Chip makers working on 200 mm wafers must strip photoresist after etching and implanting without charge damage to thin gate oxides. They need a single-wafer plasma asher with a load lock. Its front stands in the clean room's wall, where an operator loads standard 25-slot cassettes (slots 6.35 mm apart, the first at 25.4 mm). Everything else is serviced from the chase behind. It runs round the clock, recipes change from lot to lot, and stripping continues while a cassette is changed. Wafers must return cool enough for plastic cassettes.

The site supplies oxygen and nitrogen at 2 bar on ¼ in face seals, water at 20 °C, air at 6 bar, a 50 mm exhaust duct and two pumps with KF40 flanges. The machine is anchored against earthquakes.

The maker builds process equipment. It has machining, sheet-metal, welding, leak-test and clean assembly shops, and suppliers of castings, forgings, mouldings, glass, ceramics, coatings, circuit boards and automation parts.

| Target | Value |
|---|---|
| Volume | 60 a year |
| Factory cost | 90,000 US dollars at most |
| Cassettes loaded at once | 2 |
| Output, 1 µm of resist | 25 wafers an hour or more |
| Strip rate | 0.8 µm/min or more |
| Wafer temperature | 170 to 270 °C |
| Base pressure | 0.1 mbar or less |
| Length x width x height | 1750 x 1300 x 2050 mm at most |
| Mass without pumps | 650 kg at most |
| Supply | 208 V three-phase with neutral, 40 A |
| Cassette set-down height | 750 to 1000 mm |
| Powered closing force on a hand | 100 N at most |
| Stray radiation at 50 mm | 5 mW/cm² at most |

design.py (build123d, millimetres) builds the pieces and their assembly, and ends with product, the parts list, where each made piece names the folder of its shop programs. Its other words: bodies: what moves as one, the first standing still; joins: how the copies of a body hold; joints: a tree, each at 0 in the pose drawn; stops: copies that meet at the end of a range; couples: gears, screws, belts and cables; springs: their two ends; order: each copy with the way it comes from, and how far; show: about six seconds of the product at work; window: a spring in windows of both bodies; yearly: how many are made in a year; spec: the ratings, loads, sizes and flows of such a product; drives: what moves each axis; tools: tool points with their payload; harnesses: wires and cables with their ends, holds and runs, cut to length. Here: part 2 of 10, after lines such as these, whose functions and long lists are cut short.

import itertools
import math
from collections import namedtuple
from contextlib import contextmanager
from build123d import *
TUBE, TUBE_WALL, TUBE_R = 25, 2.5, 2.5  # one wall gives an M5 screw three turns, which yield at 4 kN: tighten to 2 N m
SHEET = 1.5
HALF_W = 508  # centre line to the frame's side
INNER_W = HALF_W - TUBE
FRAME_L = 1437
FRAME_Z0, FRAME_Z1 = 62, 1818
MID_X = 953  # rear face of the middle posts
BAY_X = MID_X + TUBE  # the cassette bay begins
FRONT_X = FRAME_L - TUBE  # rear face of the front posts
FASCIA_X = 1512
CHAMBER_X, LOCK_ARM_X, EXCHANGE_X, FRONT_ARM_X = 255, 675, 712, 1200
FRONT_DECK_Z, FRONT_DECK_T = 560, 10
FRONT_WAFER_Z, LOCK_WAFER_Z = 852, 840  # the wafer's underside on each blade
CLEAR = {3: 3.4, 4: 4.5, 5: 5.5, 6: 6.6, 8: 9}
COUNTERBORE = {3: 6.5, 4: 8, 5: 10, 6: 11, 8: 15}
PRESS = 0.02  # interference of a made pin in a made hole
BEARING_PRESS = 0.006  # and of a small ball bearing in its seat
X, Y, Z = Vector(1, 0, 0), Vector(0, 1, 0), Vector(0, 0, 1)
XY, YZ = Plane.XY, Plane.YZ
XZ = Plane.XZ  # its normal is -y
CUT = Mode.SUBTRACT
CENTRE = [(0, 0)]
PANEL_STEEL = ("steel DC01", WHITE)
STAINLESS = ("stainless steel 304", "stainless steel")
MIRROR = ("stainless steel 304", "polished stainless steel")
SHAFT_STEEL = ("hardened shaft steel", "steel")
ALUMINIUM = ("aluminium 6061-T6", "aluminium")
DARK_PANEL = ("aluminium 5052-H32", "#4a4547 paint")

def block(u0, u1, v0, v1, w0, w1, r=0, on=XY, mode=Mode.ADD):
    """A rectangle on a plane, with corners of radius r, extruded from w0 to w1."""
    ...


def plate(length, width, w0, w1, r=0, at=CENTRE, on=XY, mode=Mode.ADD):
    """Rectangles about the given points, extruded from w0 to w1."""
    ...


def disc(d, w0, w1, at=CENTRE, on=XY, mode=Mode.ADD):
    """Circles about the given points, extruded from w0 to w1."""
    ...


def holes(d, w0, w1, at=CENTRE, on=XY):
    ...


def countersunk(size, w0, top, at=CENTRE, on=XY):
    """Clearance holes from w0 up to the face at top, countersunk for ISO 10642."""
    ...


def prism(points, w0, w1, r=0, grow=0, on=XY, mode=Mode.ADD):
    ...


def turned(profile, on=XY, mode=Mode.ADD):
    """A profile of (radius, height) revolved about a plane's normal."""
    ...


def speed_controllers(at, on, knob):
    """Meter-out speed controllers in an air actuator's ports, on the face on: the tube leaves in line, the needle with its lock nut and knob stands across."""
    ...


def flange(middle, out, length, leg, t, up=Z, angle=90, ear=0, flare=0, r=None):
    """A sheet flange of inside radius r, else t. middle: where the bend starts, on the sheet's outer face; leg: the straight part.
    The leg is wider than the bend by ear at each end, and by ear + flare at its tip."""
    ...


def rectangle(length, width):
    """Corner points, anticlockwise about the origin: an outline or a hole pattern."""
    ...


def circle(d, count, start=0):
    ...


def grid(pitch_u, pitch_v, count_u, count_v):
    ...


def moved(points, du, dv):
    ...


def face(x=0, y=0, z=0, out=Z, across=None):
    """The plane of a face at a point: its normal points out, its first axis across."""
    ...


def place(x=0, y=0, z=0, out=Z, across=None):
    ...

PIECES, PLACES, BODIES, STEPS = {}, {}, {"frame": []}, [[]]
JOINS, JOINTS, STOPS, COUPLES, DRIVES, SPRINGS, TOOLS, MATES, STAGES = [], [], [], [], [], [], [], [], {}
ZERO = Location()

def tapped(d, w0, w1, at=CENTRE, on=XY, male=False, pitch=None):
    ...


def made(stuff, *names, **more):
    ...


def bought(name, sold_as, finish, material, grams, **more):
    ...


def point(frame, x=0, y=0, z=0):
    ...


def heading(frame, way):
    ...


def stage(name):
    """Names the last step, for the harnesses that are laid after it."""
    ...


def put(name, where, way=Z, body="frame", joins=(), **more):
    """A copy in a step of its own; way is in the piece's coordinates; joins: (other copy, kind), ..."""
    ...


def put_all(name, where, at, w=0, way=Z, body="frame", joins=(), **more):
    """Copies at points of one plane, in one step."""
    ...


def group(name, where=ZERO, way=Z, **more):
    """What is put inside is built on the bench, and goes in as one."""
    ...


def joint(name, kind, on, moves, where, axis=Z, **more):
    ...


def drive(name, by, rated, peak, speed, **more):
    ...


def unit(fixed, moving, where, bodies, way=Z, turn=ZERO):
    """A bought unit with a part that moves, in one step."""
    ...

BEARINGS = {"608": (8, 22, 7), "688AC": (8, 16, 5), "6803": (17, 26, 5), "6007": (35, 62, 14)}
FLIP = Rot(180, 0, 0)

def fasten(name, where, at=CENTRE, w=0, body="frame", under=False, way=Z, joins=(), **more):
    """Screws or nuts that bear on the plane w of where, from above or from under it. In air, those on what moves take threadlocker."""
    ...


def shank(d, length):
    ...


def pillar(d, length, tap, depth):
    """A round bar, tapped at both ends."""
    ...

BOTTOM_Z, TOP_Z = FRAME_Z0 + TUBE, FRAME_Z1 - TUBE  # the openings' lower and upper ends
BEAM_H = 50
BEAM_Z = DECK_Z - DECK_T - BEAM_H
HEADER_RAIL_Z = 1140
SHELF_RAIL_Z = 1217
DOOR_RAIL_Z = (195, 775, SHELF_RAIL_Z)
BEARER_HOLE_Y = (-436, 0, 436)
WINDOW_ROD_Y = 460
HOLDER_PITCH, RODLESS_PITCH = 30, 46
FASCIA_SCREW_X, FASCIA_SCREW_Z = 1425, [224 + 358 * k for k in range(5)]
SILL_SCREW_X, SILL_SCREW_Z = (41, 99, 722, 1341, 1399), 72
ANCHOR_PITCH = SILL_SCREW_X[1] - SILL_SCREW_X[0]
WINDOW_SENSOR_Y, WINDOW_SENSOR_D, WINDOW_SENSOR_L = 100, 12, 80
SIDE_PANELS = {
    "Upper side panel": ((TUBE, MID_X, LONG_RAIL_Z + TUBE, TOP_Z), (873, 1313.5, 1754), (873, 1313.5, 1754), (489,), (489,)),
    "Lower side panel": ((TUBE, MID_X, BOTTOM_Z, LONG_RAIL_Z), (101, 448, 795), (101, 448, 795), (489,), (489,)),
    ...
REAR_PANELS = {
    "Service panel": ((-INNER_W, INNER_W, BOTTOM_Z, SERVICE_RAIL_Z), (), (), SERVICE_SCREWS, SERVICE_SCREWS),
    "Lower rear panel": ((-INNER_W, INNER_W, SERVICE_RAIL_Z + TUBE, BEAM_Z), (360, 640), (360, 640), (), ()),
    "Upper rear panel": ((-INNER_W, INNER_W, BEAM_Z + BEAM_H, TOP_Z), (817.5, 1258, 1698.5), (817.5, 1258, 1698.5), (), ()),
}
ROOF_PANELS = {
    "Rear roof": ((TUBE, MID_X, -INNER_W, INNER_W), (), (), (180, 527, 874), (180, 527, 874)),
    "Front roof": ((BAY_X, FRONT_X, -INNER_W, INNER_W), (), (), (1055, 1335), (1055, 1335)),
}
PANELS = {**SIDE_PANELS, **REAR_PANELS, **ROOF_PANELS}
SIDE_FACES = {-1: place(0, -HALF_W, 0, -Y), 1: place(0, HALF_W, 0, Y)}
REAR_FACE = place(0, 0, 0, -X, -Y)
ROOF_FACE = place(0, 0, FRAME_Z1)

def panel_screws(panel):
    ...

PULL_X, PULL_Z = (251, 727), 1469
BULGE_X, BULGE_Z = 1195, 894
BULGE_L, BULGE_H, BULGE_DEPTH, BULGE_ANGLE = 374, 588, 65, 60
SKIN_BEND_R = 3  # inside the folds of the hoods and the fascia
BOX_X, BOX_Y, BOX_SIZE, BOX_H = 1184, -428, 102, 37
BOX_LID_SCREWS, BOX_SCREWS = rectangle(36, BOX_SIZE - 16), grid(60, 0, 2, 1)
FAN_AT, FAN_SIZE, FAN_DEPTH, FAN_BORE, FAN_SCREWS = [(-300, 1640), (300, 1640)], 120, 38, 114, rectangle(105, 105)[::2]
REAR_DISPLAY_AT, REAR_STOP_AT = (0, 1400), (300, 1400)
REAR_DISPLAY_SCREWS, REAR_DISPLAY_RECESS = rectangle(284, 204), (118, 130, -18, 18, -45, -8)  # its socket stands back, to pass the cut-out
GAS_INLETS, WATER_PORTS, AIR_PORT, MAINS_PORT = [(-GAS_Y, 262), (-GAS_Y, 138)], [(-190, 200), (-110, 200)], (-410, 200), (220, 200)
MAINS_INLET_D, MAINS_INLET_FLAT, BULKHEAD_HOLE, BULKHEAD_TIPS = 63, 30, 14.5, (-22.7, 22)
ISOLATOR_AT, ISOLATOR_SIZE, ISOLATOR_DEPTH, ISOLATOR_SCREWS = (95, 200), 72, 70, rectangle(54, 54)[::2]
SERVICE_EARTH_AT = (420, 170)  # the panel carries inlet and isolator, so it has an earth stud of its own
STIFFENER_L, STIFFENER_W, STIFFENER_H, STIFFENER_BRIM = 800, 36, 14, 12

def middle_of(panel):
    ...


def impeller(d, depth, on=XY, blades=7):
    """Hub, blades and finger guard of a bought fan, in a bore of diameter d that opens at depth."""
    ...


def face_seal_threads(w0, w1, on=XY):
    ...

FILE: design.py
bought("Junction box", "4 in square junction box, 1.5 in deep, with terminal strip, 3 poles, 300 V 10 A", "zinc steel", "galvanised steel DX51D", 290, threads=tapped(4, BOX_H - SHEET, BOX_H - SHEET - 3, BOX_LID_SCREWS))
bought("Junction lid", "4 in square blank cover", "zinc steel", "galvanised steel DX51D", 120)
bought("Fan", "axial fan 120 x 38, 24 V 7 W", "black plastic", "PBT-GF30", 300, threads=tapped(4, 0, FAN_DEPTH, FAN_SCREWS))
bought("Gas bulkhead", "face seal 1/4 male bulkhead union, 316L", "stainless steel", "stainless steel 316L", 55,
       threads=face_seal_threads(*BULKHEAD_TIPS)[:1] + tapped(14.29, 0, 17.2, male=True, pitch=1.411))
bought("Gas bulkhead nut", "jam nut 9/16-18", "stainless steel", "stainless steel 316", 6, threads=tapped(14.29, 0, 4, pitch=1.411))
bought("Bulkhead union", "bulkhead tube union M14x1", "stainless steel", "stainless steel 316", 45, threads=tapped(14, 0, 20, male=True, pitch=1) + tapped(14, -22, -7, male=True, pitch=1))
bought("Union nut", "jam nut M14x1", "stainless steel", "stainless steel 316", 6, threads=tapped(14, 0, 4, pitch=1))
bought("Tube nut", "compression nut M14x1 for 8 tube", "stainless steel", "stainless steel 316", 12, threads=tapped(14, -10, 0, pitch=1))
bought("Mains inlet", "locking mains inlet socket, three phases, neutral and earth, supply 208 V and 120 V, 50 A", "black plastic", "PA6 V0", 260,
       threads=tapped(MAINS_INLET_D, 0, -14, male=True, pitch=1.5))
bought("Inlet nut", "lock nut M63x1.5", "grey plastic", "PA6", 20, threads=tapped(MAINS_INLET_D, 0, 8, pitch=1.5))
bought("Flow switch", "water flow switch 3 l/min with check valve, M14x1, reed contact 24 V 0.5 A", "brass", "brass CW617N", 150, threads=tapped(14, -10, 0, pitch=1))
bought("Water valve", "solenoid water valve, normally closed, M14x1, 24 V 6 W", "brass", "brass CW617N", 260, threads=tapped(14, -10, 0, pitch=1))
ISOLATOR = "rotary main switch for panel mounting, 4 poles, 208 V 63 A, shrouded, with padlockable handle"
bought("Isolator", ISOLATOR, "dark grey plastic", "PA6 V0", 320, threads=tapped(4, 0, -10, ISOLATOR_SCREWS))
bought("Isolator handle", ISOLATOR, "#d02820 plastic", "PA6 V0", 60)


def fit_panel(name, panel, where, hand=1, fittings=None):
    """A panel with what it carries, then its screws. On the far side (hand -1) the same flat piece is turned over."""
    u, v = middle_of(panel)
    spot = where * Pos(u, hand * v) * (ZERO if hand > 0 else Pos(0, 0, -SHEET) * FLIP)
    if fittings:
        with group(f"{name.lower()} {len(PLACES.get(name, [])) + 1}", where):
            fittings(put(name, spot), where, hand)
    else:
        put(name, spot, Z * hand)
    fasten("Button screw M5x10", where, [(u, hand * v) for u, v in panel_screws(panel)])


def fit_stiffener(sheet, where, hand, drop=0):
    """On structural acrylic tape, which leaves no marks on the face."""
    u, v = middle_of(PANELS[sheet.rpartition("-")[0]])
    put("Stiffener", where * Pos(u, hand * v - drop, -SHEET - STIFFENER_H), -Z, joins=[(sheet, "glue")])


def fit_pulls(sheet, where, hand):
    fit_stiffener(sheet, where, hand)
    put_all("Pull", where, [(x, hand * PULL_Z) for x in PULL_X], joins=[(sheet, "snap")])


def fit_hood(sheet, where, hand):
    put("Bulge hood", where * Pos(BULGE_X, hand * BULGE_Z, BULGE_DEPTH) * FLIP, -Z, joins=[(sheet, "weld")])


def fit_services(sheet, where, hand):
    inlets = put_all("Gas bulkhead", where, GAS_INLETS, -SHEET, -Z)
    put_all("Gas bulkhead nut", where, GAS_INLETS)
    put_all("Bulkhead union", where, [*WATER_PORTS, AIR_PORT], -SHEET, -Z)
    put_all("Union nut", where, [*WATER_PORTS, AIR_PORT])
    for name, at in zip(("Water valve", "Flow switch", "Tube nut"), [*WATER_PORTS, AIR_PORT]):
        put(name, where * Pos(*at, -SHEET - 22) * Rot(0, 180, 0))
    put("Mains inlet", where * Pos(*MAINS_PORT))
    put("Inlet nut", where * Pos(*MAINS_PORT, -SHEET) * FLIP)
    put("Isolator", where * Pos(*ISOLATOR_AT, -SHEET), -Z)
    put("Isolator handle", where * Pos(*ISOLATOR_AT))
    fasten("Button screw M4x12", where, moved(ISOLATOR_SCREWS, *ISOLATOR_AT), 4)
    put("Earth lug", where * Pos(*SERVICE_EARTH_AT, -SHEET) * Rot(0, 0, 90) * FLIP)
    fasten("Cap screw M8x12", where, [SERVICE_EARTH_AT], -2 * SHEET, under=True)
    fasten("Dome nut M8", where, [SERVICE_EARTH_AT])
    MATES.extend([inlet, "face seal 1/4 male", point(where, *at, BULKHEAD_TIPS[1] - SHEET), heading(where, Z)] for inlet, at in zip(inlets, GAS_INLETS))


def fit_rear_controls(sheet, where, hand):
    fit_stiffener(sheet, where, hand, 60)
    fit_ducts("Panel")
    for at in FAN_AT:
        put("Fan", where * Pos(*at, -SHEET) * FLIP * Rot(0, 0, 90))
        fasten("Button screw M4x12", where, moved(FAN_SCREWS, *at))
    put("Rear display", where * Pos(*REAR_DISPLAY_AT))
    fasten("Button screw M4x8", where, moved(REAR_DISPLAY_SCREWS, *REAR_DISPLAY_AT), -SHEET, under=True)
    fit_stop_button(where * Pos(*REAR_STOP_AT), SHEET)
    stage("rear panel")


def fit_junction_box(sheet, where, hand):
    where *= Pos(BOX_X, BOX_Y)
    put("Box bush", where, joins=[(sheet, "snap")])
    put("Junction box", where)
    fasten("Button screw M4x8", where, BOX_SCREWS, SHEET)
    fasten("Nut M4", where, BOX_SCREWS, -SHEET, under=True)


def fit_junction_lid():
    where = ROOF_FACE * Pos(BOX_X, BOX_Y)
    put("Junction lid", where * Pos(0, 0, BOX_H - SHEET))
    fasten("Button screw M4x8", where, BOX_LID_SCREWS, BOX_H)


def fit_panels(*names):
    fittings = {"Upper side panel": fit_pulls, "Lower side panel": fit_stiffener, "Bulge frame": fit_hood, "Service panel": fit_services,
                "Upper rear panel": fit_rear_controls, "Rear roof": fit_stiffener, "Front roof": fit_junction_box}
    for panels, where, hand in ((REAR_PANELS, REAR_FACE, 1), (ROOF_PANELS, ROOF_FACE, 1), (SIDE_PANELS, SIDE_FACES[-1], 1), (SIDE_PANELS, SIDE_FACES[1], -1)):
        for name in (name for name in panels if name in names):
            fit_panel(name, panels[name], where, hand, fittings.get(name))


# ================================================================ fascia and controls
RETURN_L = FASCIA_X - FRONT_X
WINDOW_W, WINDOW_Z0, WINDOW_Z1 = 950, 820, 1209
RIB_H, RIB_DEPTH = 8, 16  # flat bars on edge behind the fascia: 50 N at the sill bends it by 1 mm
RIB_Z = (FRAME_Z0 + 10, WINDOW_Z0 - RIB_H / 2, WINDOW_Z1 + RIB_H / 2)
RIB_L = 2 * (HALF_W - SKIN_BEND_R - 1)
LOOM_RIB_Z, LOOM_RIB_DEPTH, LOOM_TIE_D, LOOM_TIE_INSET = 1336, 30, 6.5, 7.5  # the controls' loom is tied along the uppermost bar
LOOM_TIES = moved(grid(190, 0, 5, 1), 0, LOOM_TIE_INSET - LOOM_RIB_DEPTH)
STRIP_L, STRIP_H, STRIP_T, STRIP_Z = 952, 73, 3, 1286.5
STRIP_WEBS = (-460, -360, -20, 172, 460)  # the fascia is open between them
STRIP_STUDS = [(u, 30) for u in STRIP_WEBS[::2]] + [(u, -30) for u in STRIP_WEBS[:2] + STRIP_WEBS[3:]]  # welded to the strip's back
STUD_FOOT_D, STUD_L = 5, 6
BUTTON_PLATE_Y, BUTTON_PLATE_Z, BUTTON_PLATE_L, BUTTON_PLATE_H = 318, 1378, 104, 52
BUTTON_PLATE_SCREWS, BUTTON_PLATE_KEYS = rectangle(92, 40), moved(grid(29, 0, 3, 1), 0, -1)
SIGNAL_Y, SIGNAL_Z = 53, 1381
# Places on the control strip, from its middle
WINDOW_BUTTON_AT, ON_AT, OFF_AT, MODE_AT, KEY_SWITCH_AT = (-412, 0), (-308, 17), (-308, -14), (-249, 13), (-249, -13)
BUZZER_AT, TEXT_AT, PAD_AT, STOP_AT = (-38, 0), (79, 0), (237, 0), (412, 0)
RUN_KEYS = [(302, 14), (302, -14)]
KEY_U, KEY_PITCH, KEY_ROW = -201, 28, 20
KEYS = [(KEY_U + k * KEY_PITCH, KEY_ROW) for k in range(6)] + [(KEY_U + k * KEY_PITCH, v) for k in (1, 3, 5) for v in (0, -KEY_ROW)]
READOUTS = [(KEY_U + k * KEY_PITCH, v) for k in (0, 2, 4) for v in (0, -KEY_ROW)]
KEY_SIZE, READOUT_SIZE, TEXT_SIZE, PAD_SIZE, RUN_KEY_SIZE = (18, 16), (32, 15), (148, 27), (89, 59), (25, 16)
DISPLAY_BOARD_U, DISPLAY_BOARD_L, DISPLAY_BOARD_H, DISPLAY_BOARD_GAP = -33, 400, 76, 7
DISPLAY_BOARD_SCREWS = [(u, v) for u in (-187, -75, 37, 149) for v in (-32, 32)]
BOARD_T = 1.6
FRONT_FACE = place(FASCIA_X, 0, 0, X)
DISPLAY_BOARD = FRONT_FACE * Pos(0, STRIP_Z, -DISPLAY_BOARD_GAP) * FLIP  # keys and displays on its underside; chips and sockets look to the rear
# Upright sockets on it
DISPLAY_SOCKETS = {"window": (-222, 22), "key": (-203, 22), "mode": (-222, 0), "left 1": (-222, -22), "left 2": (-203, -22), "left 3": (-168, -22), "red": (-53, -22),
                   "yellow": (56, -22), "right 1": (90, -22), "right 2": (110, -22), "right 3": (130, -22), "halt": (153, -14), "start": (153, 2), "keypad": (126, 22), "bus": (90, 22)}


def make_fascia():
    """Its front lies on z = 0, x across and y up from the floor; the returns wrap the front posts."""
    r, bend = SKIN_BEND_R, SKIN_BEND_R + SHEET
    half, top = HALF_W - r, FRAME_Z1 - bend
    with BuildPart() as part:
        block(-half, half, FRAME_Z0, top, -SHEET, 0)
        for out in (X, -X):
            flange(out * half + Y * (FRAME_Z0 + top) / 2, out, top - FRAME_Z0, RETURN_L - bend, SHEET, -Z, r=r)
        flange(Y * top, Y, 2 * half, FASCIA_X - FRAME_L - bend - 0.5, SHEET, -Z, ear=r - 0.3, r=r)
        holes(6, -HALF_W - 5, HALF_W + 5, [(z, FASCIA_SCREW_X - FASCIA_X) for z in FASCIA_SCREW_Z], YZ)
        block(-WINDOW_W / 2, WINDOW_W / 2, WINDOW_Z0, WINDOW_Z1, -SHEET, 0, 2, mode=CUT)
        for u0, u1 in zip(STRIP_WEBS, STRIP_WEBS[1:]):
            block(u0 + 6, u1 - 6, STRIP_Z - 35, STRIP_Z + 35, -SHEET, 0, 2, mode=CUT)
        holes(STUD_FOOT_D + 0.4, -SHEET, 0, moved(STRIP_STUDS, 0, STRIP_Z))
        for side in (-1, 1):
            plate(82, 26, -SHEET, 0, 2, [(side * BUTTON_PLATE_Y, BUTTON_PLATE_Z)], mode=CUT)
            holes(CLEAR[4], -SHEET, 0, moved(BUTTON_PLATE_SCREWS, side * BUTTON_PLATE_Y, BUTTON_PLATE_Z))
            holes(22.4, -SHEET, 0, [(side * SIGNAL_Y, SIGNAL_Z)])
    return part.part


def make_fascia_rib():
    with BuildPart() as part:
        plate(RIB_L, RIB_H, -RIB_DEPTH, 0)
    return part.part


def make_loom_rib():
    with BuildPart() as part:
        plate(RIB_L, RIB_H, -LOOM_RIB_DEPTH, 0)
        holes(LOOM_TIE_D, -RIB_H, RIB_H, LOOM_TIES, XZ)
    return part.part


def make_control_strip():
    with BuildPart() as part:
        plate(STRIP_L, STRIP_H, 0, STRIP_T, 1.5)
        holes(16.2, 0, STRIP_T, [WINDOW_BUTTON_AT, MODE_AT, KEY_SWITCH_AT, *RUN_KEYS])
        holes(22.4, 0, STRIP_T, [ON_AT, OFF_AT, STOP_AT])
        holes(5, 0, STRIP_T, [BUZZER_AT])
        for (length, height), at in ((KEY_SIZE, KEYS), (READOUT_SIZE, READOUTS), (TEXT_SIZE, [TEXT_AT]), ((30, 4), [PAD_AT])):
            plate(length + 0.4, height + 0.4, 0, STRIP_T, 0, at, mode=CUT)
    return part.part


def make_button_plate():
    with BuildPart() as part:
        plate(BUTTON_PLATE_L, BUTTON_PLATE_H, 0, STRIP_T, 2)
        holes(CLEAR[4], 0, STRIP_T, BUTTON_PLATE_SCREWS)
        holes(16.2, 0, STRIP_T, BUTTON_PLATE_KEYS)
    return part.part


def make_square_button(length=18, height=18):
    with BuildPart() as part:
        plate(length - 2, height - 2, 4, 7, 1.5)
        chamfer(part.edges().group_by(Axis.Z)[-1], 0.6)
        plate(length, height, 0, 4, 1.5)
        disc(16, -14, 0)
        disc(14, -30, -14)
    return part.part


def round_control(head):
    """A 22 mm panel device: the profile of its head, on the usual barrel and contact block."""
    with BuildPart() as part:
        turned([(0, -40), (10, -40), (10, -16), (11, -16), (11, 0), *head])
    return part.part


def make_on_button():
    return round_control([(14.5, 0), (14.5, 6), (13.5, 7), (11.5, 7), (11.5, 5), (0, 5)])


def make_off_button():
    return round_control([(16, 0), (16, 6), (15, 7), (10.5, 7), (10.5, 10), (9.5, 11), (0, 11)])


def make_signal_lamp():
    with BuildPart() as part:
        add(round_control([(15, 0), (15, 4), (14, 4), (14, 12), (0, 12)]))
        fillet(part.edges().filter_by(GeomType.CIRCLE).sort_by(Axis.Z)[-1], 6)
    return part.part


def make_stop_button():
    with BuildPart() as part:
        add(round_control([(14, 0), (14, 8), (10, 8), (10, 12), (20, 12), (20, 22), (0, 22)]))
        fillet(part.edges().filter_by(GeomType.CIRCLE).sort_by(Axis.Z)[-1], 7)
        holes(7, 21, 22)
    return part.part


def make_stop_guard():
    with BuildPart() as part:
        turned([(11.2, 0), (32, 0), (37, 20), (35, 20), (30.5, 2), (11.2, 2)])
    return part.part


def make_key_switch():
    with BuildPart() as part:
        turned([(0, -30), (7, -30), (7, -14), (8, -14), (8, 0), (11, 0), (11, 3), (9, 5), (6.5, 5), (6.5, 8), (0, 8)])
        plate(1.6, 8, 2, 8, mode=CUT)
    return part.part


def make_panel_part(size, height, r=1):
    """Keys, readouts and keypads."""
    with BuildPart() as part:
        plate(*size, 0, height, r)
    return part.part


def make_weld_stud():
    with BuildPart() as part:
        turned([*shank(4, STUD_L), (2, -0.8), (STUD_FOOT_D / 2, -0.8), (STUD_FOOT_D / 2, 0), (0, 0)])
    return part.part


def make_weld_standoff():
    with BuildPart() as part:
        disc(5, -DISPLAY_BOARD_GAP, 0)
        holes(3, -DISPLAY_BOARD_GAP, -1)
    return part.part


def make_display_board():
    with BuildPart() as part:
        plate(DISPLAY_BOARD_L, DISPLAY_BOARD_H, 0, BOARD_T, 2, [(DISPLAY_BOARD_U, 0)])
        holes(3.2, 0, BOARD_T, DISPLAY_BOARD_SCREWS)
    return part.part


def make_rear_display():
    with BuildPart() as part:
        plate(300, 220, 0, 10, 6)
        plate(260, 180, -45, 0, 2)
        plate(212, 160, 9, 10, mode=CUT)
        block(*REAR_DISPLAY_RECESS, mode=CUT)
        holes(4, 0, 8, REAR_DISPLAY_SCREWS)
    return part.part


made(MIRROR, "Fascia")
made(STAINLESS, "Fascia rib", "Loom rib")
made(DARK_PANEL, "Control strip", "Button plate")
made(("FR4", "green plastic"), "Display board")
BARREL_16, BARREL_22 = tapped(16, 0, -14, male=True, pitch=1), tapped(22, 0, -16, male=True, pitch=1)
bought("Red button", "square push button 16 mm, lit, 24 V 1 A", "#d9665c plastic", "PC", 9, threads=BARREL_16)
bought("Mode button", "square push button 16 mm, white, 24 V 1 A", "white plastic", "PC", 9, threads=BARREL_16)
bought("Halt button", "oblong push button 16 mm, amber, 24 V 1 A", "#e8b98c plastic", "PC", 10, threads=BARREL_16)
bought("Start button", "oblong push button 16 mm, green, 24 V 1 A", "#a9e2b0 plastic", "PC", 10, threads=BARREL_16)
bought("Key switch", "key switch 16 mm, 24 V 1 A", "chrome", "zinc", 30, threads=BARREL_16)
bought("On button", "flush push button 22 mm, 24 V 3 A", "chrome", "zinc", 45, threads=BARREL_22)
bought("Off button", "raised push button 22 mm, 24 V 3 A", "#f3dcc0 plastic", "PC", 30, threads=BARREL_22)
bought("Red lamp", "signal lamp 22 mm, red, 24 V 0.5 W", "#e0303c plastic", "PC", 22, threads=BARREL_22)
bought("Yellow lamp", "signal lamp 22 mm, yellow, 24 V 0.5 W", "#f7e838 plastic", "PC", 22, threads=BARREL_22)
bought("Stop button", "emergency stop button 22 mm, head 40, 24 V 3 A", "#e0502c plastic", "PC", 50, threads=BARREL_22)
bought("Stop guard", "emergency stop guard ring 74", "#f7ea6a plastic", "PC", 16)
bought("Ring nut 16", "panel nut M16x1", "black plastic", "PA6", 1, threads=tapped(16, 0, 4, pitch=1))
bought("Ring nut 22", "panel nut M22x1", "black plastic", "PA6", 2, threads=tapped(22, 0, 5, pitch=1))
bought("Weld stud", "ISO 13918 PT weld stud M4x6, AlMg3", "aluminium", "aluminium 5052-H32", 0.3, threads=tapped(4, -STUD_L, -1, male=True))
bought("Weld standoff", "ISO 13918 IT tapped weld stud M3, 5 x 7, AlMg3", "aluminium", "aluminium 5052-H32", 0.3, threads=tapped(3, -DISPLAY_BOARD_GAP, -1))
bought("Key", "board key switch with cap 18 x 16, 24 V 50 mA", "white plastic", "PBT-GF30", 3)
bought("Readout", "three-digit LED readout 32 x 15, 5 V 0.3 W", "#5c1f26 plastic", "PC", 5)
bought("Text display", "40 x 2 character display, 5 V 0.5 W", "#b9b79c plastic", "PC", 60)
bought("Keypad", "self-adhesive membrane keypad 89 x 59", "white plastic", "PET", 8)
bought("Rear display", "10.4 in touch display 24 V 15 W", "dark grey plastic", "ABS", 1900, threads=tapped(4, 0, 8, REAR_DISPLAY_SCREWS))


def fit_control(name, barrel, where, at, wall):
    put_all(name, where, at)
    put_all(f"Ring nut {barrel}", where * FLIP, [(u, -v) for u, v in at], wall)


def fit_stop_button(where, wall):
    put("Stop guard", where)
    fit_control("Stop button", 22, where * Pos(0, 0, 2), CENTRE, wall + 2)


def fit_fascia():
    with group("fascia", way=X):
        sheet = put("Fascia", FRONT_FACE)
        put_all("Fascia rib", FRONT_FACE, [(0, z) for z in RIB_Z], -SHEET, -Z, joins=[(sheet, "glue")])  # bonded, since a weld would mark the mirror
        put("Loom rib", FRONT_FACE * Pos(0, LOOM_RIB_Z, -SHEET), -Z, joins=[(sheet, "glue")])
        back = FRONT_FACE * Pos(0, STRIP_Z)
        front = back * Pos(0, 0, STRIP_T)
        with group("control strip", back):
            strip = put("Control strip", back)
            put_all("Weld stud", back, STRIP_STUDS, way=-Z, joins=[(strip, "weld")])
            put_all("Weld standoff", back, DISPLAY_BOARD_SCREWS, way=-Z, joins=[(strip, "weld")])
            for name, at in (("Red button", WINDOW_BUTTON_AT), ("Mode button", MODE_AT), ("Key switch", KEY_SWITCH_AT), *zip(("Halt button", "Start button"), RUN_KEYS)):
                fit_control(name, 16, front, [at], STRIP_T)
            fit_control("On button", 22, front, [ON_AT], STRIP_T)
            fit_control("Off button", 22, front, [OFF_AT], STRIP_T)
            fit_stop_button(front * Pos(*STOP_AT), STRIP_T)
            put("Keypad", front * Pos(*PAD_AT), joins=[(strip, "glue")])
        fasten("Nut M4", back, STRIP_STUDS, -SHEET, under=True)
        parts = back * Pos(0, 0, -DISPLAY_BOARD_GAP)
        with group("display board", back, -Z):
            board = put("Display board", DISPLAY_BOARD)
            for name, at in (("Key", KEYS), ("Readout", READOUTS), ("Text display", [TEXT_AT])):
                put_all(name, parts, at, joins=[(board, "solder")])
        fasten("Button screw M3x6", parts, DISPLAY_BOARD_SCREWS, -BOARD_T, under=True)
        for side, lamp in ((-1, "Red lamp"), (1, "Yellow lamp")):
            fit_control(lamp, 22, FRONT_FACE, [(side * SIGNAL_Y, SIGNAL_Z)], SHEET)
            where = FRONT_FACE * Pos(side * BUTTON_PLATE_Y, BUTTON_PLATE_Z)
            put("Button plate", where)
            fasten("Button screw M4x12", where, BUTTON_PLATE_SCREWS, STRIP_T)
            fasten("Nut M4", where, BUTTON_PLATE_SCREWS, -SHEET, under=True)
            fit_control("Red button", 16, where * Pos(0, 0, STRIP_T), BUTTON_PLATE_KEYS, STRIP_T)
        stage("fascia")
    stage("front")
    for side, where in SIDE_FACES.items():
        fasten("Button screw M5x10", where, [(FASCIA_SCREW_X, -side * z) for z in FASCIA_SCREW_Z], SHEET)
        put_all("Anchor cover", where, [(x + ANCHOR_PITCH / 2, -side * SILL_SCREW_Z) for x in SILL_SCREW_X[::3]])
        fasten("Button screw M5x10", where, [(x, -side * SILL_SCREW_Z) for x in SILL_SCREW_X[:2] + SILL_SCREW_X[3:]], SHEET)
        fasten("Button screw M5x10", where, [(SILL_SCREW_X[2], -side * SILL_SCREW_Z)])


def make_anchor_cover():
    """Covers the seat of an earthquake bracket."""
    with BuildPart() as part:
        plate(ANCHOR_PITCH + 16, 20, 0, SHEET, 1.5)
        holes(CLEAR[5], 0, SHEET, grid(ANCHOR_PITCH, 0, 2, 1))
    return part.part


made(PANEL_STEEL, "Anchor cover")

# ================================================================ sliding window
WINDOW_STROKE = 400
PANE_T, PANE_W, PANE_Z0, PANE_Z1 = 6, 976, 750, WINDOW_Z0 + WINDOW_STROKE
WINDOW_BAR_X, WINDOW_BAR_Z, WINDOW_BAR_H, WINDOW_BAR_T = 1500, 775, 70, 10
# Two strips clamp the pane to the back of the bar with 0.4 MPa; their screws go in dry, since threadlocker crazes acrylic
PANE_CLAMP_L, PANE_CLAMP_H, PANE_CLAMP_T, PANE_CLAMPS, PANE_CLAMP_SCREWS = 370, 44, 6, grid(464, 0, 2, 1), grid(140, 0, 3, 1)
PANE_SCREWS = [spot for at in PANE_CLAMPS for spot in moved(PANE_CLAMP_SCREWS, *at)]
# The shut pane's upper edge stands 11 deep in the slot of a bar under the filter shelf: 100 N on its middle bends it by 3 mm
PANE_X = WINDOW_BAR_X - WINDOW_BAR_T - PANE_T / 2
PANE_HEAD_L, PANE_HEAD_W, PANE_HEAD_SETBACK, PANE_HEAD_SCREWS = 860, 24, 5, grid(380, 0, 3, 1)
PANE_SLOT_W, PANE_SLOT_DEPTH, PANE_SLOT_LEAD = PANE_T + 1, PANE_Z1 - WINDOW_Z1 + 2, 2.5
WINDOW_ROD_X, ROD_D, ROD_LEAD = 1470, 16, 1
BUSHING_D, BUSHING_L = 28, 70
BUSHING_SEAT = BUSHING_D - 2 * PRESS
SLIDER_SCREWS, DROP_SCREWS = rectangle(40, 46), grid(40, 0, 2, 1)
CARRIER_Z, CARRIER_SCREWS = 697.5, rectangle(30, 60)[::2]  # the cylinder's carrier with the window shut
RODLESS_SPAN = DOOR_RAIL_Z[1] - DOOR_RAIL_Z[0]

RODLESS_PORTS = moved(grid(14, 0, 2, 1), 0, 38 - RODLESS_SPAN / 2)
WINDOW_ROD_L = DOOR_RAIL_Z[2] - DOOR_RAIL_Z[0] + 20
SLIDER_HOLES = [spot for side in (-1, 1) for spot in moved(SLIDER_SCREWS, side * WINDOW_ROD_Y, 0)]


def make_window_pane():
    """Its lower edge is cut back round the drop plate and the sliders."""
    low, top, over, slider = PANE_Z0 - WINDOW_BAR_Z, PANE_Z1 - WINDOW_BAR_Z, BUSHING_L / 2 + 2, WINDOW_ROD_Y - 30
    half = [(34, 16), (34, low), (slider, low), (slider, over), (PANE_W / 2, over), (PANE_W / 2, top)]
    with BuildPart() as part:
        prism(half + [(-u, v) for u, v in half[::-1]], 0, PANE_T, 8)
        holes(6.5, 0, PANE_T, PANE_SCREWS)
    return part.part


def make_pane_clamp():
    with BuildPart() as part:
        plate(PANE_CLAMP_L, PANE_CLAMP_H, -PANE_CLAMP_T, 0, 3)
        holes(5, -PANE_CLAMP_T, 0, PANE_CLAMP_SCREWS)
    return part.part


def make_pane_head():
    """Its back is z = 0, and -y is toward the fascia."""
    height, w = SHELF_Z - WINDOW_Z1, PANE_SLOT_W / 2
    flank = [(w, height - PANE_SLOT_DEPTH), (w, height - PANE_SLOT_LEAD), (w + PANE_SLOT_LEAD, height)]
    with BuildPart() as part:
        plate(PANE_HEAD_L, PANE_HEAD_W, 0, height)
        prism(moved(flank + [(-y, z) for y, z in flank[::-1]], -PANE_HEAD_SETBACK, 0), -PANE_HEAD_L, PANE_HEAD_L, on=YZ, mode=CUT)
        holes(5, 0, 16, PANE_HEAD_SCREWS)
    return part.part


def make_window_bar():
    with BuildPart() as part:
        plate(PANE_W + 4, WINDOW_BAR_H, -WINDOW_BAR_T, 0)
        holes(5, -WINDOW_BAR_T, 0, DROP_SCREWS)
        countersunk(5, -WINDOW_BAR_T, 0, SLIDER_HOLES + PANE_SCREWS)
    return part.part


def make_window_slider():
    reach = WINDOW_BAR_X - WINDOW_BAR_T - WINDOW_ROD_X
    with BuildPart() as part:
        block(-reach, reach, -26, 26, -BUSHING_L / 2, BUSHING_L / 2)
        holes(BUSHING_SEAT, -BUSHING_L / 2, BUSHING_L / 2)
        holes(5, reach - 13, reach, SLIDER_SCREWS, YZ)
    return part.part


def make_rod_holder():
    back = FRAME_L - WINDOW_ROD_X
    with BuildPart() as part:
        block(back, 14, -22, 22, -10, 10)
        holes(ROD_D, -10, 10)
        holes(CLEAR[5], back, 14, grid(HOLDER_PITCH, 0, 2, 1), YZ)
        holes(5, 0, 14, on=YZ)
    return part.part


def guide_rod(length):
    with BuildPart() as part:
        disc(ROD_D - 0.04, 0, length)
        chamfer(part.edges().filter_by(GeomType.CIRCLE), ROD_LEAD)
    return part.part


def make_window_rod():
    return guide_rod(WINDOW_ROD_L)


def make_drop_plate():
    rise = WINDOW_BAR_Z - CARRIER_Z
    with BuildPart() as part:
        block(-30, 30, -42, rise + 12, 0, 6, 4)
        holes(CLEAR[5], 0, 6, CARRIER_SCREWS + moved(DROP_SCREWS, 0, rise))
    return part.part


def make_rodless_barrel():
    with BuildPart() as part:
        plate(33, RODLESS_SPAN + 20, 0, 33)
        plate(60, 20, 0, 8, 0, grid(0, RODLESS_SPAN, 1, 2))
        plate(33, 10, 33, 42, 0, grid(0, WINDOW_STROKE + 110, 1, 2))  # end stops
        plate(6, 28, 4, 14, 1, moved(grid(0, WINDOW_STROKE, 1, 2), 19, 0))  # reed switches
        speed_controllers(RODLESS_PORTS, face(out=-Z, across=-X), Y)
        holes(CLEAR[5], 0, 8, rectangle(RODLESS_PITCH, RODLESS_SPAN))
    return part.part


def make_rodless_carrier():
    with BuildPart() as part:
        plate(46, 100, 20, 47)
        plate(33.2, 100, 20, 33.1, mode=CUT)
        holes(5, 37, 47, CARRIER_SCREWS)
    return part.part


made(("acrylic", "#5a4630 clear"), "Window pane")
made(ALUMINIUM, "Window bar", "Window slider", "Rod holder", "Drop plate", "Pane clamp")
made(SHAFT_STEEL, "Window rod")
made(("acetal (POM)", "black plastic"), "Pane head")
bought("Ball bushing", "linear ball bushing LM16LUU, 16 x 28 x 70, with wipers", "steel", "steel", 130)
bought("Window sensor", "fail-safe inductive guard sensor M12x1, two channels, range 4, 24 V 0.7 W", "stainless steel", "stainless steel 304", 45,
       threads=tapped(WINDOW_SENSOR_D, 0, WINDOW_SENSOR_L - 6, male=True, pitch=1))
RODLESS = "rodless air cylinder, bore 25, stroke 400, with check valves, meter-out speed controllers and reed switches"
bought("Rodless barrel", RODLESS, "aluminium", "aluminium", 1600)
bought("Rodless carrier", RODLESS, "aluminium", "aluminium", 280, threads=tapped(5, 47, 37, CARRIER_SCREWS))


def fit_window():
    body, rails = "window", [z + TUBE / 2 for z in DOOR_RAIL_Z]
    middle = (rails[0] + rails[1]) / 2
    where = place(FRAME_L, 0, middle, X)
    cylinder = unit("Rodless barrel", "Rodless carrier", where, ("frame", body), turn=Pos(0, CARRIER_Z - middle))
    fasten("Hex bolt M5x35", where, rectangle(RODLESS_PITCH, RODLESS_SPAN), 8)
    behind = -WINDOW_BAR_T - PANE_T  # the pane's back, from the bar's face
    rail = place(FRAME_L, WINDOW_SENSOR_Y, rails[1], X)
    with group("window sensor", rail):  # it sees the clamp strip over the last 10 mm of the stroke
        put("Window sensor", rail * Pos(0, 0, WINDOW_BAR_X + behind - PANE_CLAMP_T - SENSOR_GAP - FRAME_L) * FLIP)
        fasten("Thin nut M12x1", rail)
    fasten("Thin nut M12x1", rail, w=-TUBE, under=True, path=[[-25, 0, 0], [0, 0, 300], [600, 0, 0]])
    rods = [(WINDOW_ROD_X, side * WINDOW_ROD_Y) for side in (-1, 1)]
    holders = [(y, z) for _, y in rods for z in rails[::2]]
    bar, drop, holder_face = place(WINDOW_BAR_X, 0, WINDOW_BAR_Z, X), place(FRAME_L + 47, 0, CARRIER_Z, X), place(WINDOW_ROD_X + 14, 0, 0, X)
    with group("window", path=[[0, 0, -PANE_SLOT_DEPTH], [600, 0, 0]]):
        put("Window bar", bar, body=body)
        for x, y in rods:
            slider = put("Window slider", Pos(x, y, WINDOW_BAR_Z), -X, body)
            put("Ball bushing", Pos(x, y, WINDOW_BAR_Z - BUSHING_L / 2), Z, body, [(slider, "press")])
        fasten("Flat screw M5x20", bar, SLIDER_HOLES, body=body)
        put("Drop plate", drop, -Z, body)
        fasten("Cap screw M5x14", bar, DROP_SCREWS, -WINDOW_BAR_T - 6, body, under=True)
        put("Window pane", bar * Pos(0, 0, behind), -Z, body)
        put_all("Pane clamp", bar, PANE_CLAMPS, behind, -Z, body)
        fasten("Flat screw M5x22", bar, PANE_SCREWS, body=body)
        put_all("Window rod", ZERO, rods, rails[0] - 10)
        put_all("Rod holder", ZERO, rods, rails[0], -Z)
        put_all("Rod holder", ZERO, rods, rails[2])
        fasten("Set screw M5x6", holder_face, holders, -0.02)
    fasten("Hex bolt M5x75", holder_face, [(y + k * HOLDER_PITCH / 2, z) for y, z in holders for k in (-1, 1)])
    fasten("Cap screw M5x14", drop, CARRIER_SCREWS, 6, body)
    joint("window", "slide", "frame", body, Pos(*rods[0], WINDOW_BAR_Z), -Z, range=[0, WINDOW_STROKE])
    STOPS.extend({"joint": "window", "at": end, "between": cylinder[::-1]} for end in (0, WINDOW_STROKE))
    drive("window", cylinder, 125, 147, 200)  # bore 25 at 3 bar: less its 67 N of weight, the pane shuts on a hand with under 80 N


# ================================================================ cassette bay: partition, deck, filter unit
SLOT_W, SLOT_H = 236, 14
BAY_W = 2 * INNER_W - 4
HEADER_Z, HEADER_NOTCH_D, HEADER_NOTCH_Z = 1116, 28, 1146
SHELF_Z = SHELF_RAIL_Z + TUBE
FILTER_L, FILTER_W, FILTER_H = 380, 860, 280
FILTER_SCREWS = rectangle(300, FILTER_W + 24)
BAY_MIDDLE = (MID_X + FRAME_L) / 2
BEARER_SCREWS = [(k * (FRONT_X - MID_X) / 2, y) for k in (-1, 1) for y in BEARER_HOLE_Y]
SHELF_SCREWS = [(x, y) for x, y in BEARER_SCREWS if y]
SHELF_GAP, SHELF_CABLE_WAY = 0.5, 14  # to the fascia; before the far post
PANE_HEAD = place(PANE_X - PANE_HEAD_SETBACK - BAY_MIDDLE, 0, 0, -Z, -Y)  # on the shelf
INDEXER_X, INDEXER_Y = 1292, 360
SENSOR_BOX_AT, FILTER_CABLE_AT, WINDOW_LEAD_AT = (1290, 190), (-440, 1750), (1362, WINDOW_SENSOR_Y)
ARM_PLATE_L, ARM_PLATE_W, ARM_PILLARS = 220, 256, rectangle(190, 226)
SHROUD_SCREWS = grid(180, 0, 2, 1)
WAFER_SENSOR_AT = (-92, 60)  # in the arm plate, looking up past the retracted blade


def make_partition():
    with BuildPart() as part:
        block(-BAY_W / 2, BAY_W / 2, FRONT_DECK_Z + 1, HEADER_RAIL_Z + TUBE, 0, SHEET, 2)
        plate(SLOT_W, SLOT_H, 0, SHEET, 6.5, [(0, FRONT_WAFER_Z)], mode=CUT)
        holes(6, 0, SHEET, [(y, z) for y in BEARER_HOLE_Y for z in (BEAM_Z + BEAM_H / 2, HEADER_RAIL_Z + TUBE / 2)])
    return part.part


def make_header():
    with BuildPart() as part:
        block(-BAY_W / 2, BAY_W / 2, HEADER_Z, SHELF_Z - 1, 0, SHEET, 2)
        holes(6, 0, SHEET, [(y, HEADER_RAIL_Z + TUBE / 2) for y in BEARER_HOLE_Y[::2]])
        holes(HEADER_NOTCH_D, 0, SHEET, moved(grid(BAY_W, 0, 2, 1), 0, HEADER_NOTCH_Z))
    return part.part


def make_bulkhead():
    """Keeps the source's warm air from the filter unit"""
    with BuildPart() as part:
        block(-BAY_W / 2 + 3, BAY_W / 2 - 3, SHELF_Z + 3, FRAME_Z1 - 3, 0, SHEET)
        for out in (X, -X):
            flange(out * (BAY_W / 2 - 3) + Y * (SHELF_Z + FRAME_Z1) / 2, out, FRAME_Z1 - SHELF_Z - 6, 15, SHEET)
        holes(6, 0, SHEET, [(y, TOP_Z + TUBE / 2) for y in BEARER_HOLE_Y])
        holes(GROMMET_SEAT, 0, SHEET, [FILTER_CABLE_AT])
    return part.part


def make_filter_shelf():
    """It reaches to the fascia and its returns, and so shuts the fan's suction space off from the clean bay"""
    post, front, wing = FRAME_L - BAY_MIDDLE, FASCIA_X - SHEET - SHELF_GAP - BAY_MIDDLE, HALF_W - SHELF_GAP
    near, far = ([(1 - post, k * BAY_W / 2), (x, k * BAY_W / 2), (x, k * wing), (front, k * wing)] for k, x in ((-1, post + 1), (1, post + SHELF_CABLE_WAY)))
    with BuildPart() as part:
        prism(near + far[::-1], 0, 3, SKIN_BEND_R)
        plate(FILTER_L - 40, FILTER_W - 40, 0, 3, 6, mode=CUT)
        holes(6, 0, 3, SHELF_SCREWS + [tuple(point(PANE_HEAD, *at)[:2]) for at in PANE_HEAD_SCREWS])
        holes(5, 0, 3, FILTER_SCREWS)
    return part.part


def make_filter_unit():
    with BuildPart() as part:
        plate(FILTER_L, FILTER_W, 0, FILTER_H - 30)
        plate(FILTER_L, FILTER_W + 44, 0, 2)
        disc(300, 0, FILTER_H)
        holes(280, FILTER_H - 60, FILTER_H)
        impeller(280, 60, XY.offset(FILTER_H - 60), 9)
        plate(FILTER_L - 40, FILTER_W - 40, 0, 6, mode=CUT)
        holes(6, 0, 2, FILTER_SCREWS)
    return part.part


def make_front_deck():
    on = Plane((-BAY_MIDDLE, 0, 0))
    with BuildPart() as part:
        plate(FRAME_L - MID_X - 2, BAY_W, -FRONT_DECK_T, 0, 3)
        holes(CLEAR[5], -FRONT_DECK_T, 0, BEARER_SCREWS)
        for side in (-1, 1):
            block(INDEXER_X - 104, INDEXER_X + 70, side * INDEXER_Y - 42, side * INDEXER_Y + 42, -FRONT_DECK_T, 0, 5, on, CUT)
            holes(6, -FRONT_DECK_T, 0, moved(INDEXER_SCREWS, INDEXER_X, side * INDEXER_Y), on)
            holes(4, -FRONT_DECK_T, 0, moved(SENSOR_BOX_SCREWS, SENSOR_BOX_AT[0], side * SENSOR_BOX_AT[1]), on)
            plate(12, 260, -FRONT_DECK_T, 0, 5, moved(grid(26, 0, 6, 1), 1085, side * 305), on, CUT)  # air slots
        block(FRONT_ARM_X - 88, FRONT_ARM_X + 50, -50, 50, -FRONT_DECK_T, 0, 10, on, CUT)
        holes(CLEAR[6], -FRONT_DECK_T, 0, moved(ARM_PILLARS, FRONT_ARM_X, 0), on)
        holes(18, -FRONT_DECK_T, 0, [WINDOW_LEAD_AT], on)
    return part.part


def make_arm_pillar():
    return pillar(20, ARM_PLATE_Z - 12 - FRONT_DECK_Z, 6, 16)


def make_arm_plate():
    with BuildPart() as part:
        plate(ARM_PLATE_L, ARM_PLATE_W, -12, 0, 4)
        holes(HOUSING_D + 1, -12, 0)
        block(-86, 0, -25, 25, -12, 0, 4, mode=CUT)  # the table's motor passes here
        holes(6, -12, 0, ARM_SCREWS[::2])
        holes(CLEAR[6], -12, 0, ARM_PILLARS)
        holes(8, -12, 0, [WAFER_SENSOR_AT])
        holes(4, ARM_PLATE_L / 2 - 9, ARM_PLATE_L / 2, moved(SHROUD_SCREWS, 0, -6), YZ)
    return part.part


def make_arm_shroud():
    height, half = ARM_PLATE_Z - FRONT_DECK_Z - 1, ARM_PLATE_W / 2 - 1
    with BuildPart() as part:
        block(-half, half, -height, 0, -SHEET, 0)
        for out in (X, -X):
            flange(out * half - Y * height / 2, out, height, ARM_PLATE_L - 14, SHEET, -Z)  # the legs clear the brake's ram
        holes(CLEAR[4], -SHEET, 0, moved(SHROUD_SCREWS, 0, -6))
    return part.part


made(MIRROR, "Partition")
made(STAINLESS, "Header", "Bulkhead", "Filter shelf", "Arm shroud")
made(ALUMINIUM, "Front deck", "Arm pillar")
made(ALUMINIUM, "Arm plate", threads=tapped(8, -12, 0, [WAFER_SENSOR_AT], pitch=1))
bought("Filter unit", "fan filter unit 860 x 380, ULPA, gasketed, 208 V 120 W", "aluminium", "aluminium", 16000)


def fit_cassette_bay():
    wall = place(BAY_X, 0, 0, X)
    deck = Pos(BAY_MIDDLE, 0, FRONT_DECK_Z)
    pedestal = Pos(FRONT_ARM_X, 0, ARM_PLATE_Z)
    with group("front deck", path=[[0, 0, 12], [600, 0, 0]]):
        put("Front deck", deck)
        put_all("Arm pillar", Pos(FRONT_ARM_X, 0, FRONT_DECK_Z), ARM_PILLARS)
        fasten("Cap screw M6x20", Pos(FRONT_ARM_X, 0, FRONT_DECK_Z), ARM_PILLARS, -FRONT_DECK_T, under=True)
        put("Arm plate", pedestal)
        fasten("Cap screw M6x25", pedestal, ARM_PILLARS)
        put("Wafer sensor", pedestal * Pos(*WAFER_SENSOR_AT, 12) * FLIP, -Z)
        fasten("Thin nut M8x1", pedestal, [WAFER_SENSOR_AT])
        shroud = place(FRONT_ARM_X + ARM_PLATE_L / 2 + SHEET, 0, ARM_PLATE_Z, X)
        put("Arm shroud", shroud)
        fasten("Button screw M4x8", shroud, moved(SHROUD_SCREWS, 0, -6))
    fasten("Cap screw M5x16", deck, BEARER_SCREWS, path=[[0, 0, 26], [34, 0, 0], [0, 0, 1400]])
    put("Partition", wall, Y)
    fasten("Button screw M5x10", wall, [(y, BEAM_Z + BEAM_H / 2) for y in BEARER_HOLE_Y], SHEET)
    put("Header", wall * Pos(0, 0, SHEET), Y)
    fasten("Button screw M5x10", wall, [(y, HEADER_RAIL_Z + TUBE / 2) for y in BEARER_HOLE_Y[::2]], 2 * SHEET)
    mount = pedestal * Pos(0, 0, ARM_FLANGE_T)
    with group("front arm drive"):
        spindle = fit_arm_drive("front", mount, FRONT_ARM)
    fasten("Cap screw M6x22", mount, ARM_SCREWS[::2])
    fit_arm_links("front", mount, FRONT_ARM, spindle)
    fit_indexer("left", -1, 0)
    fit_indexer("right", 1, 90)
    for side in (-1, 1):
        fit_sensor_box(place(SENSOR_BOX_AT[0], side * SENSOR_BOX_AT[1], FRONT_DECK_Z - FRONT_DECK_T, -Z), path=[[0, 0, -60], [600, 0, 0]])
    shelf = Pos(BAY_MIDDLE, 0, SHELF_Z)
    with group("filter shelf", way=X):
        put("Filter shelf", shelf)
        put("Pane head", shelf * PANE_HEAD)
        fasten("Cap screw M5x16", shelf * PANE_HEAD, PANE_HEAD_SCREWS, -3, under=True)
    fasten("Button screw M5x10", shelf, SHELF_SCREWS, 3)
    bulkhead = put("Bulkhead", wall, Y)
    put("Cable bush", wall * Pos(*FILTER_CABLE_AT, SHEET), joins=[(bulkhead, "snap")])
    fasten("Button screw M5x10", wall, [(y, TOP_Z + TUBE / 2) for y in BEARER_HOLE_Y], SHEET)
    put("Filter unit", shelf * Pos(0, 0, 3))
    fasten("Button screw M5x10", shelf, FILTER_SCREWS, 5)


# ================================================================ cassette indexers; z = 0 is the deck, the drive hangs under it
INDEX_STROKE, LEAD = 200, 2
INDEXER_SCREWS = moved(rectangle(150, 104), -17, 0)
INDEX_RODS, INDEX_SCREW = [(-80, 0), (46, 0)], [(-36, 0)]
BUFFER_T = 3
INDEX_ROD_L = INDEX_STROKE + BUSHING_L + 2 * BUFFER_T + 12
CARRIAGE_Z = -BUFFER_T  # its top, fully raised
INDEX_FOOT_Z = -INDEX_ROD_L - 12  # underside of the foot plate
MOTOR_MOUNT_L, MOTOR_23_SIZE, MOTOR_23_PILOT, MOTOR_23_SCREWS = 50, 56.4, 38.1, rectangle(47.14, 47.14)  # NEMA 23
# The lower bearing is fixed: a lock nut clamps its inner ring on the screw, and the motor mount's roof nips its outer ring in the foot.
# The upper one floats: the screw's journal slides in it, and the shoulder stays short of it
BEARING_NIP, MOUNT_ROOF, RING_WAY_D, LEAD_FLOAT, LEAD_TAIL = 0.03, 4, 18.5, 1.5, 27
LEAD_NUT_SCREWS = grid(0, 32, 1, 2)
CARRIAGE_W, COLUMN_T, COLUMN_W, COLUMN_TOP = 50, 25, 40, 780 - FRONT_DECK_Z
COLUMN_L = COLUMN_TOP - CARRIAGE_Z
# The swivel lies end-on to the operator. Platform and full cassette tilt it with 3.8 N m, and bring 0.08 J to a shock absorber
SWIVEL_L, SWIVEL_W, SWIVEL_H, SWIVEL_TABLE_D, SWIVEL_TABLE_H, SWIVEL_BORE, SWIVEL_SEAT = 150, 48, 36, 46, 7, 8, 25
COLUMN_SCREWS, SWIVEL_SCREWS, TABLE_SCREWS = grid(0, 28, 1, 2), grid(0, 30, 1, 2), circle(26, 4, 45)
CASSETTE_OFFSET = INDEXER_X - FRONT_ARM_X  # from the swivel's axis to the wafers' centre
# The platform: an arm carries the base, on which three jacks level the nest; z = 0 is the nest's top, under the locator
SWIVEL_ARM_T, SWIVEL_ARM_L, SWIVEL_HUB_D, SWIVEL_HUB_SEAT = 10, CASSETTE_OFFSET + 55, 40, -7.5
NEST_FRONT, NEST_W, NEST_T, JACK_GAP, BASE_FRONT, BASE_T = 100, 110, 12, 11, 84, 8
BASE_TOP = -NEST_T - JACK_GAP
SWIVEL_ARM_Z = BASE_TOP - BASE_T - SWIVEL_ARM_T  # its underside
PLATFORM_Z = COLUMN_TOP + SWIVEL_H + SWIVEL_TABLE_H - SWIVEL_ARM_Z
JACKS, BASE_SCREWS, LOCATOR_SCREWS = [(-44, 0), (70, -40), (70, 40)], grid(0, 80, 1, 2), [(-16, 0), (80, 0)]
JACK_D, JACK_COLLAR_D, JACK_COLLAR_L, JACK_L = 10, 20, 7, 21
LOCATOR_X, LOCATOR_T, H_BAR_W, H_BAR_DEPTH, LOCATOR_LEAD = (-34, 96), 6, 8, 4, 2  # the cassette's H-bar drops into the groove
# Four ears on the nest, ahead of and behind the H-bar, take the side walls of a 200 mm cassette with 0.25 of play each.
# Their pads lie in one plane with the groove's floor, clear above the swivel's hub
SEAT_Z, PAD_Y = LOCATOR_T - H_BAR_DEPTH, 62
CASSETTE_W, SIDE_GUIDE_X, SIDE_GUIDE_T, SIDE_GUIDE_H, SIDE_GUIDE_LEAD = 216, (26, 56), 8, SEAT_Z + 12, 4
SIDE_GUIDE_Y = CASSETTE_W / 2 + 0.25
BACK_POST_X, BACK_POST_PITCH, BACK_POST, BACK_POST_H = -126, 160, 12, 222
BACK_POSTS = moved(grid(0, BACK_POST_PITCH, 1, 2), BACK_POST_X, 0)
BACK_BAR_H, SENSOR_SEATS, BACK_BAR_SCREWS = 25, grid(BACK_POST_PITCH + 66, 0, 2, 1), rectangle(BACK_POST_PITCH, 13)
CHASE_W, CHASE_DEPTH, CHASE_X, CHASE_HEAD = 18, 11, 9, 34  # the swivel's tubes and leads run down a groove in the column
LEAD_WAY_W, LEAD_WAY_DEPTH = 8, 24  # and across the arm's hub
COLUMN_COVER_SCREWS = moved(rectangle(28, COLUMN_L - 56)[1:], 0, COLUMN_L / 2)
COVER_FOOT, COLUMN_TIE = 17, 23  # the cover ends over the indexer plate; there the loop hangs from a tie through the column, clear of the edge
LOOP_WAY, NEST_TIES = (-3, 28, -24, 24), moved(grid(0, 82, 1, 2), -66, 0)  # the loop's way through the foot; where the cassette sensors' leads are tied
SENSOR_BARS, SENSOR_BAR_SIZE = moved(grid(0, 68, 1, 2), 6, 0), (20, 10)  # the bar stands on the side toward the arm
FLAG_DROP, FLAG_T, FLAG_SCREWS = 58, 2, grid(32, 0, 2, 1)
SENSOR_Z = (CARRIAGE_Z - FLAG_DROP, CARRIAGE_Z - FLAG_DROP - INDEX_STROKE)  # home, lower limit
SENSOR_L, SENSOR_GAP = 36, 1


def make_indexer_plate():
    with BuildPart() as part:
        plate(196, 124, 0, 12, 6, [(-17, 0)])
        holes(CLEAR[6], 0, 12, INDEXER_SCREWS + INDEX_RODS)
        holes(CLEAR[4], 0, 12, SENSOR_BARS)
        plate(34, COLUMN_W + 6, 0, 12, 5.5, [(1.5, 0)], mode=CUT)
        holes(BEARINGS["608"][1] - BEARING_PRESS, 0, 7, INDEX_SCREW)
        holes(16, 0, 9, INDEX_SCREW)
    return part.part


def make_indexer_foot():
    with BuildPart() as part:
        plate(164, 80, 0, 12, 6, [(-17, 0)])
        holes(CLEAR[6], 0, 12, INDEX_RODS)
        holes(CLEAR[4], 0, 12, SENSOR_BARS)
        block(*LOOP_WAY, 0, 12, 5.5, mode=CUT)
        holes(BEARINGS["608"][1] - BEARING_PRESS, 0, BEARINGS["608"][2] - BEARING_NIP, INDEX_SCREW)
        holes(RING_WAY_D, 0, 12, INDEX_SCREW)
        holes(5, 0, 12, moved(MOTOR_23_SCREWS, *INDEX_SCREW[0]))
    return part.part


def make_indexer_rod():
    with BuildPart() as part:
        add(guide_rod(INDEX_ROD_L))
        holes(6, 0, 16)
        holes(6, INDEX_ROD_L - 16, INDEX_ROD_L)
    return part.part


def make_carriage():
    with BuildPart() as part:
        plate(166, CARRIAGE_W, -BUSHING_L, 0, 6, [(-17, 0)])
        holes(BUSHING_SEAT, -BUSHING_L, 0, INDEX_RODS)
        holes(22.2, -BUSHING_L, 0, INDEX_SCREW)
        holes(4, -BUSHING_L, 10 - BUSHING_L, moved(LEAD_NUT_SCREWS, *INDEX_SCREW[0]))
        holes(CLEAR[6], -BUSHING_L, 0, COLUMN_SCREWS)
        holes(COUNTERBORE[6], -BUSHING_L, -28, COLUMN_SCREWS)
        holes(18, -BUSHING_L, 0, [(CHASE_X + 1, 0)])
        for out in (Y, -Y):
            holes(3, -8, 0, FLAG_SCREWS, face(SENSOR_BARS[0][0], out.Y * CARRIAGE_W / 2, -FLAG_DROP, out))
    return part.part


def make_column():
    front = YZ.offset(COLUMN_T / 2)
    with BuildPart() as part:
        plate(COLUMN_T, COLUMN_W, 0, COLUMN_L)
        block(-CHASE_W / 2, CHASE_W / 2, 0, COLUMN_L, -CHASE_DEPTH, 0, on=front, mode=CUT)
        block(-CHASE_W / 2, CHASE_W / 2, COLUMN_L - CHASE_HEAD, COLUMN_L + 10, -17, 0, 6, front, CUT)  # to the swivel's hollow shaft
        holes(6, 0, 16, COLUMN_SCREWS)
        holes(5, COLUMN_L - 14, COLUMN_L, SWIVEL_SCREWS)
        holes(3, -8, 0, COLUMN_COVER_SCREWS, front)
        holes(3.5, -COLUMN_T, 0, moved(grid(11, 0, 2, 1), 0, COLUMN_TIE), front)
    return part.part


def make_column_cover():
    with BuildPart() as part:
        block(-COLUMN_W / 2, COLUMN_W / 2, COVER_FOOT, COLUMN_L - 1, 0, 1, 1)
        holes(CLEAR[3], 0, 1, COLUMN_COVER_SCREWS)
    return part.part
